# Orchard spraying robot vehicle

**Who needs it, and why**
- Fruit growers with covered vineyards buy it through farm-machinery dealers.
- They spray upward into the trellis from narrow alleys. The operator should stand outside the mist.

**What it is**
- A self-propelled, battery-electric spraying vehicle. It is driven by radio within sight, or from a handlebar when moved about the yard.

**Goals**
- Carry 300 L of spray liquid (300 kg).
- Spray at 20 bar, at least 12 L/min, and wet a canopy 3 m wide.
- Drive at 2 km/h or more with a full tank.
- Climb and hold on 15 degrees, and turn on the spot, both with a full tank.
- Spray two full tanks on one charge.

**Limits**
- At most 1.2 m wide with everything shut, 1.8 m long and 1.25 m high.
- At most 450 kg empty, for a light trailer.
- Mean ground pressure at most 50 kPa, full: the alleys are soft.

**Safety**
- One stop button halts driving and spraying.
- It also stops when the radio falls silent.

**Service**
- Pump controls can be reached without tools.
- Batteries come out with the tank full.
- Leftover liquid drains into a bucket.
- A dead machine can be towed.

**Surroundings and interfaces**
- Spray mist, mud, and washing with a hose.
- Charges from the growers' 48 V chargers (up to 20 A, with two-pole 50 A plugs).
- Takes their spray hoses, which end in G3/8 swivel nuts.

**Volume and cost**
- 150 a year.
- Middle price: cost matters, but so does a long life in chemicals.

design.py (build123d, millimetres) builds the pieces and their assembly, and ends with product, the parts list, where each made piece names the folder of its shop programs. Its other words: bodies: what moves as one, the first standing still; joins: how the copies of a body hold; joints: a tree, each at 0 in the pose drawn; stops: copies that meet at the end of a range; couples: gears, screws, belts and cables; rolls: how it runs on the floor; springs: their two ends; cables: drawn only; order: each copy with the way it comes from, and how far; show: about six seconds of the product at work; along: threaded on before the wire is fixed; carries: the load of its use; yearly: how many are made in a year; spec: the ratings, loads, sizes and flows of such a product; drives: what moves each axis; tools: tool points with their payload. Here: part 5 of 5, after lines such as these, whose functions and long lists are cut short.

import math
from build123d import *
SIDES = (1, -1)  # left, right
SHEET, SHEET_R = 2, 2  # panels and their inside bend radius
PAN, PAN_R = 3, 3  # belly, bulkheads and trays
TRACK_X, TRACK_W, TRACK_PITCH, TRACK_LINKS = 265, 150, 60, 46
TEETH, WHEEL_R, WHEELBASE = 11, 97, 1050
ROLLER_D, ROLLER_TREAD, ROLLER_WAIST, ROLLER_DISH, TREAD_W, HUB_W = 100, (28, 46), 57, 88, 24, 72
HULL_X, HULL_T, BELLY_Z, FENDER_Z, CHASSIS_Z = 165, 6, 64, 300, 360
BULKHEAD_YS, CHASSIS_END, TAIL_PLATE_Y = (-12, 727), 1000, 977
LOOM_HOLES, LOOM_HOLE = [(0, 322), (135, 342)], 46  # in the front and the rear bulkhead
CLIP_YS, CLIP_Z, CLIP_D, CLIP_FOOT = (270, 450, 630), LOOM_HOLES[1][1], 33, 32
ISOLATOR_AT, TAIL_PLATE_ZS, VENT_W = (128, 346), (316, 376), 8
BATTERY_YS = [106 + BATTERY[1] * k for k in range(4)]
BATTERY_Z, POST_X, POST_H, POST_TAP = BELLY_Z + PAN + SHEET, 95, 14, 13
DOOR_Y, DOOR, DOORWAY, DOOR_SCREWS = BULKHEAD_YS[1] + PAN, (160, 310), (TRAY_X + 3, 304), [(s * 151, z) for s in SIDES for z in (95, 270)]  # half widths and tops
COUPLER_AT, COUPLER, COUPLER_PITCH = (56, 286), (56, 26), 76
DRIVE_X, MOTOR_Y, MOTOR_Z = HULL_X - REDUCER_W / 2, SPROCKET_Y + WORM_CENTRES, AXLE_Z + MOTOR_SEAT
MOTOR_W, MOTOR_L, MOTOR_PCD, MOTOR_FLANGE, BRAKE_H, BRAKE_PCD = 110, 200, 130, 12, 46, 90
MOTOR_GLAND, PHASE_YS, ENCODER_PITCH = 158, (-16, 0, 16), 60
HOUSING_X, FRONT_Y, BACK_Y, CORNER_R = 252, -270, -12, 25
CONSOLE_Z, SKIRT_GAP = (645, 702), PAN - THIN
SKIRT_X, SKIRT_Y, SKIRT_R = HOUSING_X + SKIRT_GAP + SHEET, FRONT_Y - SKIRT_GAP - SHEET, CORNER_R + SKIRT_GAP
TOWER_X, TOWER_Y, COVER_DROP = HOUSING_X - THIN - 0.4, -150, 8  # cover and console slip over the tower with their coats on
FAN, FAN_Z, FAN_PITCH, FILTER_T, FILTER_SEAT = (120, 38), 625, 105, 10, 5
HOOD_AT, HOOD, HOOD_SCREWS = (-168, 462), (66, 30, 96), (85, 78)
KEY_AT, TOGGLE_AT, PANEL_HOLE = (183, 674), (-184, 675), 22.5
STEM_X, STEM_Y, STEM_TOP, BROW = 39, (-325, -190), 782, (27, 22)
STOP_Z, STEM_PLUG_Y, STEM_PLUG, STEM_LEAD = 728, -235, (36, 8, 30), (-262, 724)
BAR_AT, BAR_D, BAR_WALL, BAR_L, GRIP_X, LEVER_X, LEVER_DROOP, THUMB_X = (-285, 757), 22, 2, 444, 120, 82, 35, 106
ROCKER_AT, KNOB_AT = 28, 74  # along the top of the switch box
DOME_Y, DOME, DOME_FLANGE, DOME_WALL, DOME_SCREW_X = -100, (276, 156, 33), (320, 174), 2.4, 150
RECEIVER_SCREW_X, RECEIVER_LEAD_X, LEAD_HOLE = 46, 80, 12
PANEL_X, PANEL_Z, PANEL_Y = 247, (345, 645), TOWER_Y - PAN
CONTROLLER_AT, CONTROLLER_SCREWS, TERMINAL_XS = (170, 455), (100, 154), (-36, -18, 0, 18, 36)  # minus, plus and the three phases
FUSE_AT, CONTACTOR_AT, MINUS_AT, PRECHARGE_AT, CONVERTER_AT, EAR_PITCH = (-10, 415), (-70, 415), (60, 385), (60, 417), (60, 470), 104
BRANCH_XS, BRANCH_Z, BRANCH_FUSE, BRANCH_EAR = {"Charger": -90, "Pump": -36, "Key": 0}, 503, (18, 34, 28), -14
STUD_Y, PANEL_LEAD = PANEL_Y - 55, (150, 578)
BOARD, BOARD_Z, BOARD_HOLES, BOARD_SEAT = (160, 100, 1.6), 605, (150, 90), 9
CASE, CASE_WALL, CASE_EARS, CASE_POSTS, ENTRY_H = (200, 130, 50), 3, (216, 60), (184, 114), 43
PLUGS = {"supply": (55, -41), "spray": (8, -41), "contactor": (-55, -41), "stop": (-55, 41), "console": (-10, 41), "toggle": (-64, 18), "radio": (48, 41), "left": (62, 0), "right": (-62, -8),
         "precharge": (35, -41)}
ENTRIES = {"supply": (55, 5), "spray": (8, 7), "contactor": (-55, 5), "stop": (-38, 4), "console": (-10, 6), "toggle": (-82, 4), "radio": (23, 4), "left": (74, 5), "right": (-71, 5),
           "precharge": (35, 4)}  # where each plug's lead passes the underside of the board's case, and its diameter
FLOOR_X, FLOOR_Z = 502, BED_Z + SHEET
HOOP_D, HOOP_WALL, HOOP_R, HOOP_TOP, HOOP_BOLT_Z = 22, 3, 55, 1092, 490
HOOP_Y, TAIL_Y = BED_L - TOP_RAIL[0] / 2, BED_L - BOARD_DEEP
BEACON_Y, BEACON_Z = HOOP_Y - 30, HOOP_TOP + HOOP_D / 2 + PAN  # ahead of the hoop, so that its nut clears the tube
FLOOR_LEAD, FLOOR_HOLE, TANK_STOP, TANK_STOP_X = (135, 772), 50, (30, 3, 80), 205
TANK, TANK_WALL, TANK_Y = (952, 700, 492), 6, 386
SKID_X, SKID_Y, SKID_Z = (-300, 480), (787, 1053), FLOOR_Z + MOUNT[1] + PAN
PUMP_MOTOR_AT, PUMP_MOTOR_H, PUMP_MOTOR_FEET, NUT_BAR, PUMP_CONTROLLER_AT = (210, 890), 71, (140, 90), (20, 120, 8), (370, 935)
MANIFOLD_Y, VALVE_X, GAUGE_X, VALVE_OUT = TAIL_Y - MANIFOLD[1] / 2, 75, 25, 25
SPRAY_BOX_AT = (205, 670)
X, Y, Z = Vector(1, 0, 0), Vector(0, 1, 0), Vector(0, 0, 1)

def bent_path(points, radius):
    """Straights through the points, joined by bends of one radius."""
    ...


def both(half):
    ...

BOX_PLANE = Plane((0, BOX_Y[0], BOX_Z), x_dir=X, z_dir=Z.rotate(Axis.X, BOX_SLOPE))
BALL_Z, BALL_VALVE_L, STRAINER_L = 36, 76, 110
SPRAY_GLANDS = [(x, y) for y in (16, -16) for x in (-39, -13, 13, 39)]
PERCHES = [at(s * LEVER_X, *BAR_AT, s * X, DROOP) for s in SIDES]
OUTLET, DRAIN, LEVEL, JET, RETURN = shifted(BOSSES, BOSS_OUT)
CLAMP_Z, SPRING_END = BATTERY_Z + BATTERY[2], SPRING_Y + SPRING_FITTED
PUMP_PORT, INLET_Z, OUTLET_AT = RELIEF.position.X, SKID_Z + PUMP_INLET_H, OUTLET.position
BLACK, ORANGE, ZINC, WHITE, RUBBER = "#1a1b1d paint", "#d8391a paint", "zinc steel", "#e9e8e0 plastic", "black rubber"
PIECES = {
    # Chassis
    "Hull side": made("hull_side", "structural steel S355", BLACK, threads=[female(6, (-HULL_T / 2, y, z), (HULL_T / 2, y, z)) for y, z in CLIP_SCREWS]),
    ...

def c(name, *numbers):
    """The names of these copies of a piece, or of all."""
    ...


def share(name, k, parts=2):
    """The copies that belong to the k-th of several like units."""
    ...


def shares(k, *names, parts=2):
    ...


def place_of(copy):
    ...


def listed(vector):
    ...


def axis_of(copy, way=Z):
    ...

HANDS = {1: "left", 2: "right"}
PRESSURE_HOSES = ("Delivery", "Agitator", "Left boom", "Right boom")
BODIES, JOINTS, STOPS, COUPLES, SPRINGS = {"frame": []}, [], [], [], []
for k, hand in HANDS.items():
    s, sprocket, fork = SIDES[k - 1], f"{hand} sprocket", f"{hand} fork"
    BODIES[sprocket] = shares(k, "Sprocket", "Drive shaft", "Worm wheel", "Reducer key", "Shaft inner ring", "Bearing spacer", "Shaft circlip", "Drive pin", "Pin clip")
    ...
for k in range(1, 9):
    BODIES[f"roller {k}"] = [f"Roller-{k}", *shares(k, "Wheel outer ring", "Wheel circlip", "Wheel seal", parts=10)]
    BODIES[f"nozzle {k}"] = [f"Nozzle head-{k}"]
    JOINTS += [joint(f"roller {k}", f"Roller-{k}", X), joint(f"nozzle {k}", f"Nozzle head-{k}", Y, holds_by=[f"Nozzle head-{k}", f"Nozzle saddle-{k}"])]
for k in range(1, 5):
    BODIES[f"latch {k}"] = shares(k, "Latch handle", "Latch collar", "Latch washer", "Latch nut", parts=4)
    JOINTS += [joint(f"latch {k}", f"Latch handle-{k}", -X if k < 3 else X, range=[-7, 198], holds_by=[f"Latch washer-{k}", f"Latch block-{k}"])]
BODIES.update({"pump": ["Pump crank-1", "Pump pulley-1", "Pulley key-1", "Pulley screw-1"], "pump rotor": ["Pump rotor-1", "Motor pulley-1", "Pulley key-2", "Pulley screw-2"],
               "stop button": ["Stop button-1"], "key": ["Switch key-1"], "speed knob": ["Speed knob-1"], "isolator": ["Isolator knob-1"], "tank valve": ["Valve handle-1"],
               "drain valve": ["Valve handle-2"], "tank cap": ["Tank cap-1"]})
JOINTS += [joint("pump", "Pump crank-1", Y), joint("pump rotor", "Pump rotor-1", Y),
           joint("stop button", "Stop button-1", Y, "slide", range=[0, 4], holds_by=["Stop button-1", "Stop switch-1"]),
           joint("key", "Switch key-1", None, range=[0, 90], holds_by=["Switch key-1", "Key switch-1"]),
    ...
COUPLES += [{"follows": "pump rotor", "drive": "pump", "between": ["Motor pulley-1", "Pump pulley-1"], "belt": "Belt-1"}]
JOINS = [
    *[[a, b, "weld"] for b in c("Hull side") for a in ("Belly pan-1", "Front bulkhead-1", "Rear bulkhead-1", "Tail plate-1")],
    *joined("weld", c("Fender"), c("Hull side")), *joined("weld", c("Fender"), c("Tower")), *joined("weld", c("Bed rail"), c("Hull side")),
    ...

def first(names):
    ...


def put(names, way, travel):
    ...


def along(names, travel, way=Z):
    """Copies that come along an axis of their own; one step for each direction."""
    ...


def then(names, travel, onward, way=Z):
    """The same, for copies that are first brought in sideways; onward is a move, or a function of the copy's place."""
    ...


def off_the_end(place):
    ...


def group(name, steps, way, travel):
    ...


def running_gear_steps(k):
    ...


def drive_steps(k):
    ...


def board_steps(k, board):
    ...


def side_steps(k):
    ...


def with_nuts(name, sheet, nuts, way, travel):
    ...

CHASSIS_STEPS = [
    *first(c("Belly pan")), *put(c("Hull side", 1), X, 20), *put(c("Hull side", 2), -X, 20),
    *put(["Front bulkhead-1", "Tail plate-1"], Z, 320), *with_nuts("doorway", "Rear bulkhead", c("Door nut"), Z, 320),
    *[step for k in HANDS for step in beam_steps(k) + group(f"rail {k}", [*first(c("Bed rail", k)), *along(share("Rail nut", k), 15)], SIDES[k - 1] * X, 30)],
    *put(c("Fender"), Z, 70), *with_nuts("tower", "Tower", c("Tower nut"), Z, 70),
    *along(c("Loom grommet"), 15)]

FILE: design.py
DRAWER_STEPS = [
    *first(c("Battery tray")), *put(c("Tray end") + c("Pan nut"), Z, 50), *with_nuts("door", "Battery door", c("Coupler nut"), Y, 20), *put(c("Tray liner"), Z, 300),
    *[step for battery in c("Battery") for step in put([battery], Z, 300)], *put(c("Tie rod"), Z, 30), *put(c("Battery clamp"), Z, 100), *put(c("Tie nut"), Z, 30),
    *put(c("Terminal fuse"), Z, 20), *along(c("Battery socket"), 40), *along(c("Coupler screw"), 40)]
ELECTRICS_STEPS = [
    *first(c("Electrics plate")), *along(c("Plate nut"), 8), *along(c("Plate grommet"), 12),
    *put([*c("Motor controller", 1, 2), *[f"{name} fuse-1" for name in ("Main", *BRANCH_XS)], "Contactor-1", "Minus post-1", "Precharge relay-1", "Converter-1", "Board case-1"], -Y, 70),
    *put(c("Main board"), -Y, 70), *put(c("Unit screw")[:-4] + c("Board screw"), -Y, 80), *put(c("Case lid"), -Y, 20), *along(c("Lid screw"), 20)]
COVER_STEPS = [
    *first(c("Front cover")), *along(c("Hood nut") + c("Socket nut") + c("Badge nut"), 8), *put(["Socket grommet-1", "Charging socket-1"], -Y, 20), *along(c("Socket screw"), 25),
    *along(c("Socket hood"), 30), *along(c("Hood screw") + c("Badge screw"), 12)]
CONSOLE_STEPS = [
    *first(c("Console top")), *along(c("Dome nut") + c("Receiver nut"), 8), *group("skirt", [*first(c("Console skirt")), *put(c("Console pad"), -Z, 50)], -Z, 20),
    *group("stem", [*first(c("Stem face")), *[step for k in HANDS for step in group(f"cheek {k}", [*first(c("Stem cheek", k)), *along(share("Stem nut", k), 8)], SIDES[k - 1] * X, 20)],
                    *put(c("Stem back"), Y, 20), *put(c("Handlebar"), X, 280)], Z, 20),
    *put(c("Stem plug"), Z, 120), *along(c("Panel nut", 5), 60), *along(c("Lead grommet"), 12), *put(c("Receiver"), Z, 20), *along(c("Receiver screw"), 15), *put(c("Radio dome"), Z, 90), *along(c("Dome screw"), 15),
    *along(["Stop switch-1", "Stop button-1"], 50), *along(["Key switch-1", "Switch key-1"], 50), *along(c("Panel nut", 2), 50),
    *then(c("Panel nut", 1), 66, Z * 90), *along(c("Battery gauge"), 20), *along(c("Toggle switch"), 30, -Z), *along(c("Toggle nut"), 20),
    *group("switch box", [*first(c("Switch box")), *along(["Speed pot-1", "Speed knob-1", "Rocker switch-1"], 40), *along(c("Panel nut", 3), 40)], Z, 50), *along(c("Box screw"), 12),
    *[step for k in HANDS for step in along(shares(k, "Lever perch", "Lever"), 160)], *along(["Thumb switch-1", "Thumb button-1"], 140), *along(c("Grip"), 110)]
BED_STEPS = [
    *first(c("Bed end tube", 1)), *put(c("Bed side tube") + c("Bed runner"), Z, 60), *put(c("Bed end tube", 2), Y, 40), *put(c("Hinge knuckle"), Z, 40),
    *put(c("Buffer post") + c("Tow plate"), -Z, 20), *along(c("Rivet nut"), 25), *along(c("Side buffer"), 25),
    *group("floor", [*first(c("Bed floor")), *put(c("Corner post") + c("Tank stop") + c("Side stop"), Z, 20)], Z, 30), *put(c("Floor grommet"), Z, 15),
    *put(c("Rubber mount"), Z, 25), *along(c("Mount nut")[:4], 60), *board_steps(1, "Headboard"), *board_steps(2, "Tailboard"), *then(c("Foot bolt"), 25, off_the_end),
    *along(c("Post bolt"), 20), *then(c("Post nut"), 20, off_the_end)]
TANK_STEPS = [
    *first(c("Tank")), *along(c("Tank boss") + c("Tank neck"), 20), *along(c("Level switch") + c("Agitator"), 120),
    *put(shares(1, "Ball valve", "Valve handle"), Y, 20), *along(c("Suction strainer"), 20),
    *put(c("Return elbow"), Z, 460), *put(c("Fill basket"), Z, 180), *put(c("Tank cap"), Z, 40)]
PUMP_STEPS = [
    *first(c("Pump skid")), *along(c("Pump nut") + c("Skid nut"), 8), *put(["Pump body-1", "Pump crank-1"], Z, 20), *put(["Pump motor-1", "Pump rotor-1"], Z, 20),
    *put(c("Nut bar"), -Z, 20), *along(c("Pump bolt"), 30), *along(c("Pulley key"), 12, X), *put(["Pump pulley-1", "Motor pulley-1"], Y, 40), *along(c("Pulley screw"), 15),
    {"put": c("Belt"), "in_place": "wound"},  # endless: laid on with the motor slid in
    *group("guard", [*first(c("Belt guard")), *put(c("Guard front"), -Y, 15), *put(c("Guard back"), Y, 15)], Z, 200),
    *put(c("Regulator"), Z, 20), *put(c("Motor controller", 3), Z, 200), *along(c("Guard screw") + c("Unit screw")[-4:], 230)]
MANIFOLD_STEPS = [
    *first(c("Manifold")), *along([*c("Section valve"), "Pressure sensor-1", "Pressure gauge-1", "Manifold plug-1", "Flow sensor-1"], 20), *along(c("Line strainer"), 20)]
BOOM_STEPS = [
    *first(c("Boom apex")), *put(c("Boom pipe"), Y, 30), *along(c("Hose tail"), 15), *put(c("Boom lug"), -Y, 20),
    *[step for n in range(1, 9) for step in along(shares(n, "Nozzle saddle", "Nozzle head", parts=8), 20)], *along(c("Nozzle strap"), 20, -Z), *along(c("Nozzle screw"), 18)]
ORDER = [
    *CHASSIS_STEPS, *[step for k in HANDS for step in running_gear_steps(k) + drive_steps(k)],
    {"put": c("Track"), "in_place": "wound"},  # endless: levered on from the side with the idler drawn in
    *then(c("Loom clip"), 20, Z * 90), *then(c("Clip screw"), 40, Z * 90),
    *along(["Isolator-1", "Isolator knob-1"], 50), *along(c("Panel nut", 4), 45),
    *put(c("Fan"), -Y, 30), *put(c("Fan filter"), Y, 20), *along(c("Fan screw"), 65), *along(c("Fan nut"), 15),
    *group("electrics", ELECTRICS_STEPS, -Y, 150), *along(c("Plate screw"), 16),
    *group("console", CONSOLE_STEPS, Z, 80), *along(c("Console screw"), 20),
    {"group": "cover", "steps": COVER_STEPS}, {"put": ["@cover"], "path": [listed(-Z * COVER_DROP), listed(-Y * 300)]}, *along(c("Cover screw"), 16),
    *group("bed", BED_STEPS, Z, 480), *put(c("Bed bolt"), Z, 80), *group("pump set", PUMP_STEPS, Z, 400), *along(c("Mount nut")[4:], 250),
    *side_steps(1), *side_steps(2), *along(c("Hinge pin"), 55, -Z), *along(c("Hinge clip"), 15, -X),
    *[step for n in range(1, 5) for step in group(f"latch {n}", [*first(c("Latch handle", n)), *along(c("Latch collar", n), 45, -Z)], axis_of(f"Latch collar-{n}"), 60)],
    *then(c("Latch washer"), 20, off_the_end, -Z), *then(c("Latch nut"), 20, off_the_end),
    *group("hoop", [*first(c("Hoop")), *put(c("Beacon plate"), Z, 20)], Z, 350), *put(c("Hoop spacer"), X, 30), *along(c("Hoop bolt"), 45), *along(c("Hoop nut"), 20),
    *put(c("Beacon"), Z, 30), *put(c("Beacon nut"), -Z, 30),
    *group("boom", BOOM_STEPS, Y, 40), *along(c("Lug bolt"), 40), *along(c("Lug nut"), 20),
    *group("manifold", MANIFOLD_STEPS, Z, 150), *put(c("Spray box"), -Y, 40), *along(c("Manifold bolt"), 60), *along(c("Spray box bolt"), 200), *along(c("Tail nut"), 20),
    *group("tank", TANK_STEPS, Z, 560), *put(shares(2, "Ball valve", "Valve handle"), -Z, 20),
    *then(c("Suction clip"), 45, lambda place: Z * math.copysign(400, place.Z - FLOOR_Z)), *along(c("Return clip"), 45), *along(c("Hose union"), 15),
    {"put": [f"{hose} hose-1" for hose in ("Suction", "Return", *PRESSURE_HOSES)], "in_place": "threaded"},
    *group("drawer", DRAWER_STEPS, Y, 1250), *along(c("Door screw"), 16), *along(c("Battery plug"), 40),
]


def lead(d, finish, *points):
    """A cable on the frame through these corners, bent to 3.2 diameters."""
    path = bent_path(points, 3.2 * d)
    stations, run = [0], 0
    for edge in path.order_edges():
        stations += [run + edge.length * f for f in ((1,) if edge.geom_type == GeomType.LINE else (0.5, 1))]
        run += edge.length
    return {"d": d, "finish": finish, "through": [["frame", listed(path.position_at(s / run)), listed(path.tangent_at(s / run))] for s in stations]}


def to_board(plug, low):
    """The last corners of a lead for the main board: from the foot of its drip loop, at height low, up into the case and to its plug."""
    (u, v), x, y = PLUGS[plug], ENTRIES[plug][0], PANEL_Y - ENTRY_H
    return (x, y, low), *[(x, y, BOARD_Z - 50)] * (x != u), (u, y, BOARD_Z + v), (u, PANEL_Y - BOARD_SEAT - BOARD[2], BOARD_Z + v)


def board_lead(plug, finish, low, *points):
    return lead(ENTRIES[plug][1], finish, *points, *to_board(plug, low))


def down_stem(x, y, above=20):
    """Down onto the plug in the stem's floor."""
    return (x, y, CONSOLE_Z[1] + above), (x, y, CONSOLE_Z[1] + STEM_PLUG[1])


def under_box(x, along, deep):
    return BOX_PLANE.from_local_coords((x, along, -deep))


def to_spray_box(gland):
    u, v = SPRAY_GLANDS[gland]
    return [(SPRAY_BOX_AT[0] + u, TAIL_Y - out, SPRAY_BOX_AT[1] + v) for out in (100, 56)]


# 48 V: four 12 V 60 Ah batteries, 200 A fuse on the plus post, the drawer's plug, isolator, 150 A fuse, contactor; 25 mm2 (96 A, 168 A peak). From the contactor
#   10 mm2 to each track controller (36 A, 72 A peak), and 6 mm2 through a 40 A fuse to the pump controller (24 A). Each phase has a lead of its own, of the same
#   section. The track controllers also feed the brake (0.4 A) and read the encoder. The frame carries no current.
# Precharge: a relay bridges the contactor with 47 ohm (1.1 A) until the controllers report 45 V; the contactor's auxiliary contact tells the board if it has welded.
# 48 V, 1.2 A: from the main fuse through a 5 A fuse and the key switch to the converter. The charging socket feeds the batteries through a 30 A fuse, on thin-walled leads of 4 mm2.
# 12 V, 4 A: converter to fan (1 A) and main board; the board switches the two section valves (0.8 A each) and the beacon (0.3 A). The stop button feeds the coils of contactor (0.7 A) and
#   precharge relay, and the enable input of each controller: either way alone stops the motors and drops the brakes.
# 5 V and 3.3 V, from the board: speed knob, rocker, toggle, levers, thumb switch, gauge, radio; pressure, flow and level sensors through the spray box.
# CAN: board to the three controllers. The robot is steered by its handlebar, or by radio from outside the mist, and stops when the radio falls silent.
RED, GREY, CREAM, PHASE = "red rubber", "grey rubber", "#d9c39a rubber", "orange rubber"
ISOLATOR_BACK = TAIL_PLATE_Y + PAN - 40
LINK_Z, TERMINAL_Y, TERMINAL_Z, SIGNAL_Z = CLAMP_Z + POST_H / 2 + 1, PANEL_Y - 30, CONTROLLER_AT[1] - 80, CONTROLLER_AT[1] + 78
FUSE_X, RELAY_X, MINUS_X, LOW_STUD, HIGH_STUD = FUSE_AT[0], CONTACTOR_AT[0], MINUS_AT[0], FUSE_AT[1] - 30, FUSE_AT[1] + 30
UNDER_STUD, UNDER_PLUG, SKID_LEAD_Z, (PUMP_X, PUMP_Y) = LOW_STUD - 8, CONSOLE_Z[1] - STEM_PLUG[2], SKID_Z + 30, PUMP_CONTROLLER_AT
POLE_XS, POLE_Z, SOCKET_BACK, PLUG_BACK = [COUPLER_AT[0] + x for x in both(13)], COUPLER_AT[1], DOOR_Y + SHEET - 24, DOOR_Y + SHEET + 80
LANES = {"plus": (0, -5.2), "minus": (0, 5.2), "spray": (10, 0), "pump plus": (-10.2, -3.1), "pump minus": (-10.2, 3.1)}  # x and z from the middle of the loom


def lane_z(lane):
    return LOOM_HOLES[0][1] + LANES[lane][1]


def loom(lane, start, end):
    """From y = start through the front bulkhead, through the clips above the battery drawer, and through the rear bulkhead to y = end."""
    (u, v), (front, rear), clipped = LANES[lane], LOOM_HOLES, (HULL_X - CLIP_D / 2, CLIP_Z)
    return [(x + u, y, z + v) for (x, z), y in ((front, start), (front, 20), (clipped, 235), (clipped, 655), (rear, 705), (rear, end))]


def into_bay(lane, start, behind, top):
    """The same, and up through the floor's grommet."""
    corners = loom(lane, start, FLOOR_LEAD[1] + behind)
    return [*corners, (*corners[-1][:2], top)]


def to_terminal(s, k, low):
    """From height low up to the k-th power terminal of a track's controller."""
    return [(s * CONTROLLER_AT[0] + TERMINAL_XS[k], TERMINAL_Y, z) for z in (low, TERMINAL_Z)]


def to_pump_terminal(k, y):
    return [(PUMP_X + TERMINAL_XS[k], v, SKID_LEAD_Z) for v in (y, PUMP_Y - 80)]


def below_fuse(branch, down):
    return [(BRANCH_XS[branch], PANEL_Y - 18, z) for z in (BRANCH_Z - BRANCH_FUSE[1] / 2, down)]


def before_fuse(branch, out):
    return [(BRANCH_XS[branch], y, BRANCH_Z) for y in (PANEL_Y - BRANCH_FUSE[2], out)]


def charge_lead(s):
    """From the socket through the cover, and down into a loop that lets the cover be laid aside."""
    x, z = HOOD_AT[0] + 3 * s, HOOD_AT[1] + 30
    return (x, FRONT_Y - 11, z - 24), (x, FRONT_Y - 11, z), (x, FRONT_Y + 22 + 3 * s, z), (x, FRONT_Y + 14 + 3 * s, 315), (-110, FRONT_Y + 14 + 3 * s, 315)


def into_stem(s, x, up):
    y, z = STEM_LEAD
    return (s * x, y, z + up), (s * 22, y, z + up)


def track_cables(s, hand):
    """Phases, encoder, brake, CAN and enable of one track, and the lead of its steering lever."""
    gland, brake, side, low = MOTOR_Z + MOTOR_GLAND, MOTOR_Z + MOTOR_L + 30, DRIVE_X + MOTOR_W / 2, 326
    return [
        *[lead(7, PHASE, (s * (side + 12), MOTOR_Y + y, gland), *[(s * (216 + y), MOTOR_Y + y, z) for z in (gland, low - y / 4)], *to_terminal(s, k, low - y / 4)) for y, k in zip(PHASE_YS, (2, 3, 4)[::s])],
        lead(5, GREY, (s * DRIVE_X, MOTOR_Y, brake + 50), (s * DRIVE_X, MOTOR_Y, 582), (s * 144, -115, 582), (s * 144, TERMINAL_Y, 582), (s * 142, TERMINAL_Y, SIGNAL_Z)),
        lead(5, RUBBER, (s * (DRIVE_X + 60), MOTOR_Y, brake), (s * 190, MOTOR_Y, brake), (s * 190, MOTOR_Y, 574), (s * 156, -120, 574), (s * 156, TERMINAL_Y, 574), (s * 158, TERMINAL_Y, SIGNAL_Z)),
        board_lead(hand, GREY, 514, (s * 198, TERMINAL_Y, SIGNAL_Z), (s * 198, TERMINAL_Y, 556), (s * 165, -216, 556), (s * 108, -216, 514)),
        lead(3, RUBBER, (PERCHES[s < 0] * Pos(32, 0, -16)).position, (s * 52, -311, 738), *into_stem(s, 52, -2), *down_stem(s * 13, -240))]


CABLES = [
    # batteries in series, the drawer's plug, isolator, fuse, contactor, track controllers
    *[lead(10, RED, (s * POST_X, a + 9, LINK_Z), (s * POST_X, b - 9, LINK_Z)) for s, a, b in zip((-1, 1, -1), BATTERY_YS, BATTERY_YS[1:])],
    lead(10, RED, *[(POST_X, BATTERY_YS[3] + y, CLAMP_Z + POST_H + 8) for y in (11, 30)], *[(POLE_XS[1], SOCKET_BACK - y, POLE_Z) for y in (20, 0)]),
    lead(10, RUBBER, (POST_X - 9, BATTERY_YS[0], LINK_Z), *[(POLE_XS[0], y, LINK_Z) for y in (BATTERY_YS[0], 630)], *[(POLE_XS[0], SOCKET_BACK - y, POLE_Z) for y in (20, 0)]),
    lead(10, RED, *[(POLE_XS[1], PLUG_BACK + y, POLE_Z) for y in (0, 25)], *[(ISOLATOR_AT[0] - 5.5, ISOLATOR_BACK - y, ISOLATOR_AT[1]) for y in (25, 0)]),
    lead(10, RED, (FUSE_X, STUD_Y, UNDER_STUD), (FUSE_X, STUD_Y, lane_z("plus")), *loom("plus", -150, 870), *[(ISOLATOR_AT[0] + 5.5, ISOLATOR_BACK - y, ISOLATOR_AT[1]) for y in (25, 0)]),
    lead(10, RUBBER, (MINUS_X - 18, STUD_Y, UNDER_STUD), (MINUS_X - 18, STUD_Y, lane_z("minus")), *loom("minus", -150, 860), (POLE_XS[0], 875, 365), *[(POLE_XS[0], PLUG_BACK + y, POLE_Z) for y in (50, 0)]),
    lead(10, RED, (FUSE_X - 8, STUD_Y, HIGH_STUD), (RELAY_X + 8, STUD_Y, HIGH_STUD)),
    lead(7, RED, (RELAY_X - 8, STUD_Y, LOW_STUD), (-104, STUD_Y, LOW_STUD), (-104, STUD_Y, 334), (-160, STUD_Y, 334), *to_terminal(-1, 1, 334)),
    lead(7, RED, (RELAY_X, STUD_Y, UNDER_STUD), (RELAY_X, STUD_Y, 296), *to_terminal(1, 1, 296)),
    lead(7, RUBBER, (MINUS_X + 20, STUD_Y, UNDER_STUD), (MINUS_X + 20, STUD_Y, 340), *to_terminal(1, 0, 340)),
    lead(7, RUBBER, (MINUS_X + 8, STUD_Y, UNDER_STUD), (MINUS_X + 8, STUD_Y, 318), (35, -230, 318), (-200, -230, 318), *to_terminal(-1, 0, 318)),
    *track_cables(1, "left"), *track_cables(-1, "right"),
    # precharge, key switch, converter, board, fan, contactor's coil, charging socket
    lead(3, RED, (38, PANEL_Y - 30, 424), (38, STUD_Y, 424), (FUSE_X + 22, STUD_Y, HIGH_STUD), (FUSE_X + 8, STUD_Y, HIGH_STUD)),
    lead(3, RED, (38, PANEL_Y - 30, 411), (38, STUD_Y, 411), (RELAY_X, STUD_Y, 411), (RELAY_X, STUD_Y, LOW_STUD + 8)),
    board_lead("precharge", RUBBER, 480, (55, PANEL_Y - 30, PRECHARGE_AT[1]), (55, -200, PRECHARGE_AT[1])),
    lead(3, RED, *below_fuse("Key", 472), (FUSE_X, STUD_Y, 468), (FUSE_X, STUD_Y, HIGH_STUD + 8)),
    lead(3, RED, *before_fuse("Key", -244), (KEY_AT[0] - 5, -244, 560), (KEY_AT[0] - 5, -210, KEY_AT[1]), (KEY_AT[0] - 5, SKIRT_Y + 40, KEY_AT[1])),
    lead(3, RED, (KEY_AT[0] + 5, SKIRT_Y + 40, KEY_AT[1]), (KEY_AT[0] + 5, -200, KEY_AT[1]), (KEY_AT[0] + 5, -228, 530), (78, -228, 450), (78, PANEL_Y - 32, 450)),
    lead(3, RUBBER, (68, PANEL_Y - 32, 440), (68, -200, 440), (68, -200, MINUS_AT[1] + 8)),
    board_lead("supply", RED, 525, (CONVERTER_AT[0], PANEL_Y - 32, 490), (CONVERTER_AT[0], -208, 490)),
    lead(4, RUBBER, (85, -170, CONVERTER_AT[1] + 35), (85, -170, 528), (118, -170, 536), (143, -170, 571), (143, -33, 571), (FAN[0] / 2, -33, 585)),
    board_lead("contactor", RUBBER, 495, (RELAY_X, -180, HIGH_STUD + 12), (RELAY_X, -180, 470)),
    lead(4, RED, *charge_lead(-1), *before_fuse("Charger", -232)[::-1]),
    lead(4, RED, *below_fuse("Charger", 470), (RELAY_X, STUD_Y, 470), (RELAY_X, STUD_Y, HIGH_STUD + 8)),
    lead(4, RUBBER, *charge_lead(1), (MINUS_X, -252, 260), (MINUS_X, -252, LOW_STUD), (MINUS_X, STUD_Y - 9, LOW_STUD)),
    # stop button, battery gauge, rocker, speed knob and thumb switch to the stem's plug, and on from there; toggle, radio
    lead(4, RED, (0, STEM_Y[0] + 38, STOP_Z), (0, -246, STOP_Z), down_stem(0, -246)[1]),
    *[lead(2, finish, (math.copysign(19, x), y, z), (x, y, z), (x, y, 736), *down_stem(*down, 30))
      for x, y, z, down, finish in ((-32, -307, 763, (-15, -230), GREY), (-27, -302, 767, (-11, -232), RED), (30, -305, 765, (16, -232), RUBBER))],
    *[lead(2, finish, under_box(x, ROCKER_AT, 11), (x, -262, 755), *down_stem(x, -238)) for x, finish in ((-5, RED), (5, RUBBER))],
    *[lead(2, finish, under_box(x, KNOB_AT, 28), (x, -215, 755), *down_stem(x, -224)) for x, finish in ((-7, GREY), (0, RED), (7, RUBBER))],
    lead(3, RUBBER, (THUMB_X - 13, -277, 780), (58, STEM_LEAD[0], 780), *into_stem(1, 58, 2), *down_stem(11, -226)),
    board_lead("stop", RED, 522, (-5, STEM_PLUG_Y, UNDER_PLUG), (-5, STEM_PLUG_Y, 645), (-38, -228, 522)),
    board_lead("console", GREY, 516, (4, STEM_PLUG_Y, UNDER_PLUG), (4, STEM_PLUG_Y, 516)),
    board_lead("toggle", GREY, 524, (TOGGLE_AT[0], SKIRT_Y + 18, TOGGLE_AT[1]), (TOGGLE_AT[0], -228, TOGGLE_AT[1]), (-100, -228, 524)),
    board_lead("radio", GREY, 522, (50, DOME_Y, 716), (RECEIVER_LEAD_X, DOME_Y, 716), (RECEIVER_LEAD_X, DOME_Y, 682), (30, -226, 682), (23, -226, 522)),
    # the loom to the pump bay; pump phases, CAN and enable
    lead(5.5, RED, (RELAY_X + 8, STUD_Y, LOW_STUD), (BRANCH_XS["Pump"], STUD_Y, LOW_STUD), (BRANCH_XS["Pump"], -232, 430), *before_fuse("Pump", -232)[::-1]),
    lead(5.5, RED, *below_fuse("Pump", lane_z("pump plus")), *into_bay("pump plus", -100, 0, SKID_LEAD_Z + 10), (300, FLOOR_LEAD[1], SKID_LEAD_Z + 10), *to_pump_terminal(1, 785)),
    lead(5.5, RUBBER, *[(MINUS_X - 5, STUD_Y + 10, z) for z in (UNDER_STUD, 340)], (-10, -140, 340), *into_bay("pump minus", -90, -8, SKID_LEAD_Z),
         (270, FLOOR_LEAD[1] - 8, SKID_LEAD_Z), *to_pump_terminal(0, 800)),
    board_lead("spray", GREY, 520, *to_spray_box(4)[::-1], *into_bay("spray", -120, 8, 610)[::-1], (16, -165, 312), (16, -196, 312), (16, -196, 460)),
    *[lead(5.5, PHASE, *to_pump_terminal(k, 830 - 8 * n)[::-1], (PUMP_X + TERMINAL_XS[k], 830 - 8 * n, 564 + 9 * n), (280, 850, 564 + 9 * n), (235, 850, 564 + 9 * n)) for n, k in enumerate((2, 3, 4))],
    lead(5, GREY, (PUMP_X - 28, PUMP_Y + 78, SKID_LEAD_Z), (PUMP_X - 28, 1040, SKID_LEAD_Z), (PUMP_X - 28, 1040, 600), *to_spray_box(7)),
    # section valves; pressure, flow and level sensors
    lead(5, RUBBER, (VALVE_X + 25, MANIFOLD_Y - 11, 800), (VALVE_X + 25, TAIL_Y - 78, 800), *to_spray_box(0)),
    lead(5, RUBBER, (-VALVE_X - 25, MANIFOLD_Y - 11, 800), (-VALVE_X - 25, TAIL_Y - 108, 810), (192, TAIL_Y - 118, 810), *to_spray_box(1)),
    lead(5, GREY, (GAUGE_X, MANIFOLD_Y, 799), (GAUGE_X, MANIFOLD_Y, 830), (218, TAIL_Y - 100, 830), *to_spray_box(2)),
    lead(5, GREY, (-140, MANIFOLD_Y - 13, 739), (-140, TAIL_Y - 128, 739), (-60, TAIL_Y - 128, 770), (244, TAIL_Y - 133, 770), *to_spray_box(3)),
    lead(5, GREY, LEVEL.position + Y * 8, LEVEL.position + Y * 36, LEVEL.position + Y * 36 + Z * 186, (192, TAIL_Y - 148, 654), to_spray_box(5)[1]),
    # beacon, along the hoop and down its left leg
    lead(5, RUBBER, *[(x, BEACON_Y, BEACON_Z + 12) for x in (30, 50)], *[(x, TAIL_Y - 5, z) for x, z in ((90, HOOP_TOP - 2), (292, HOOP_TOP - 2), (292, 700))],
         (292, TAIL_Y - 128, 660), (218, TAIL_Y - 128, 654), to_spray_box(6)[1]),
    # the ribbon that ties the key to the handlebar
    lead(6, CREAM, (38, -312, 672), (42, -312, 715), (62, -304, 745), (62, -290, 774)),
    lead(6, CREAM, (62, -290, 774), (62, -306, 748), (100, -318, 700), (183, -312, 664), (170, -290, 600), (176, -284, 540), (222, -280, 490)),
]


def driven(way):
    """The robot's travel along a row, with the turns of sprockets and rollers that go with it."""
    return {"roll": way, **{f"{hand} sprocket": 360 * way / (TEETH * TRACK_PITCH) for hand in HANDS.values()}, **{f"roller {n}": math.degrees(2 * way / ROLLER_D) for n in range(1, 9)}}


TRACK_TORQUE = 165  # 4.8 Nm x 50 x 0.69, the worm's efficiency
product = {
    "name": "Tracked orchard spraying robot",
    "yearly": 150,
    "pieces": PIECES,
    "bodies": BODIES,
    "joins": JOINS,
    "joints": JOINTS,
    "stops": STOPS,
    "couples": COUPLES,
    "springs": SPRINGS,
    "drives": [*[{"joint": f"{hand} sprocket", "by": shares(k, "Motor stator", "Motor rotor"), "rated": TRACK_TORQUE, "peak": 2 * TRACK_TORQUE, "speed": 360, "brake": True} for k, hand in HANDS.items()],
               {"joint": "pump", "by": ["Pump motor-1", "Pump rotor-1"], "rated": 11.6, "peak": 23, "speed": 4700}],  # 4.8 Nm x 2.54 x 0.95, the belt's efficiency
    "tools": [{"on": "Bed floor-1", "at": [0, TANK_Y, FLOOR_Z + TANK[2] / 2], "payload_kg": 300}],
    "rolls": {"along": [0, -1, 0], "wheels": []},  # it runs on its tracks, and steers by their speeds; no wheel touches the ground
    "carries": [{"on": ["Bed floor-1"], "newtons": 3000}],
    "cables": CABLES,
    "order": ORDER,
    "show": [{"move": {"key": 90, "speed knob": 90, **{f"nozzle {n}": 30 * SIDES[n > 4] for n in range(1, 9)}}, "seconds": 0.8},
             {"move": {**driven(1440), "pump": 2880}, "seconds": 3, "steady": True},
             {"move": {f"latch {n}": 120 for n in range(1, 5)}, "seconds": 0.7},
             {"move": {"left side": 170, "right side": 170}, "seconds": 1.5}],
    "spec": {"grams": 360000, "volts": 48,
             "flows": [{"of": "water", "bar": 20, "in": listed(OUTLET_AT), "out": listed((place_of("Nozzle head-1") * Pos(0, 27, 10)).position),
                        "open": {"tank valve": 0}, "shut": {"tank valve": 90}, "bore": 3},
                       {"of": "water", "bar": 0.06, "in": listed(DRAIN.position), "out": listed(DRAIN.position - Z * (BALL_VALVE_L - 4)),
                        "open": {"drain valve": 90}, "shut": {"drain valve": 0}, "bore": 15}]},
}
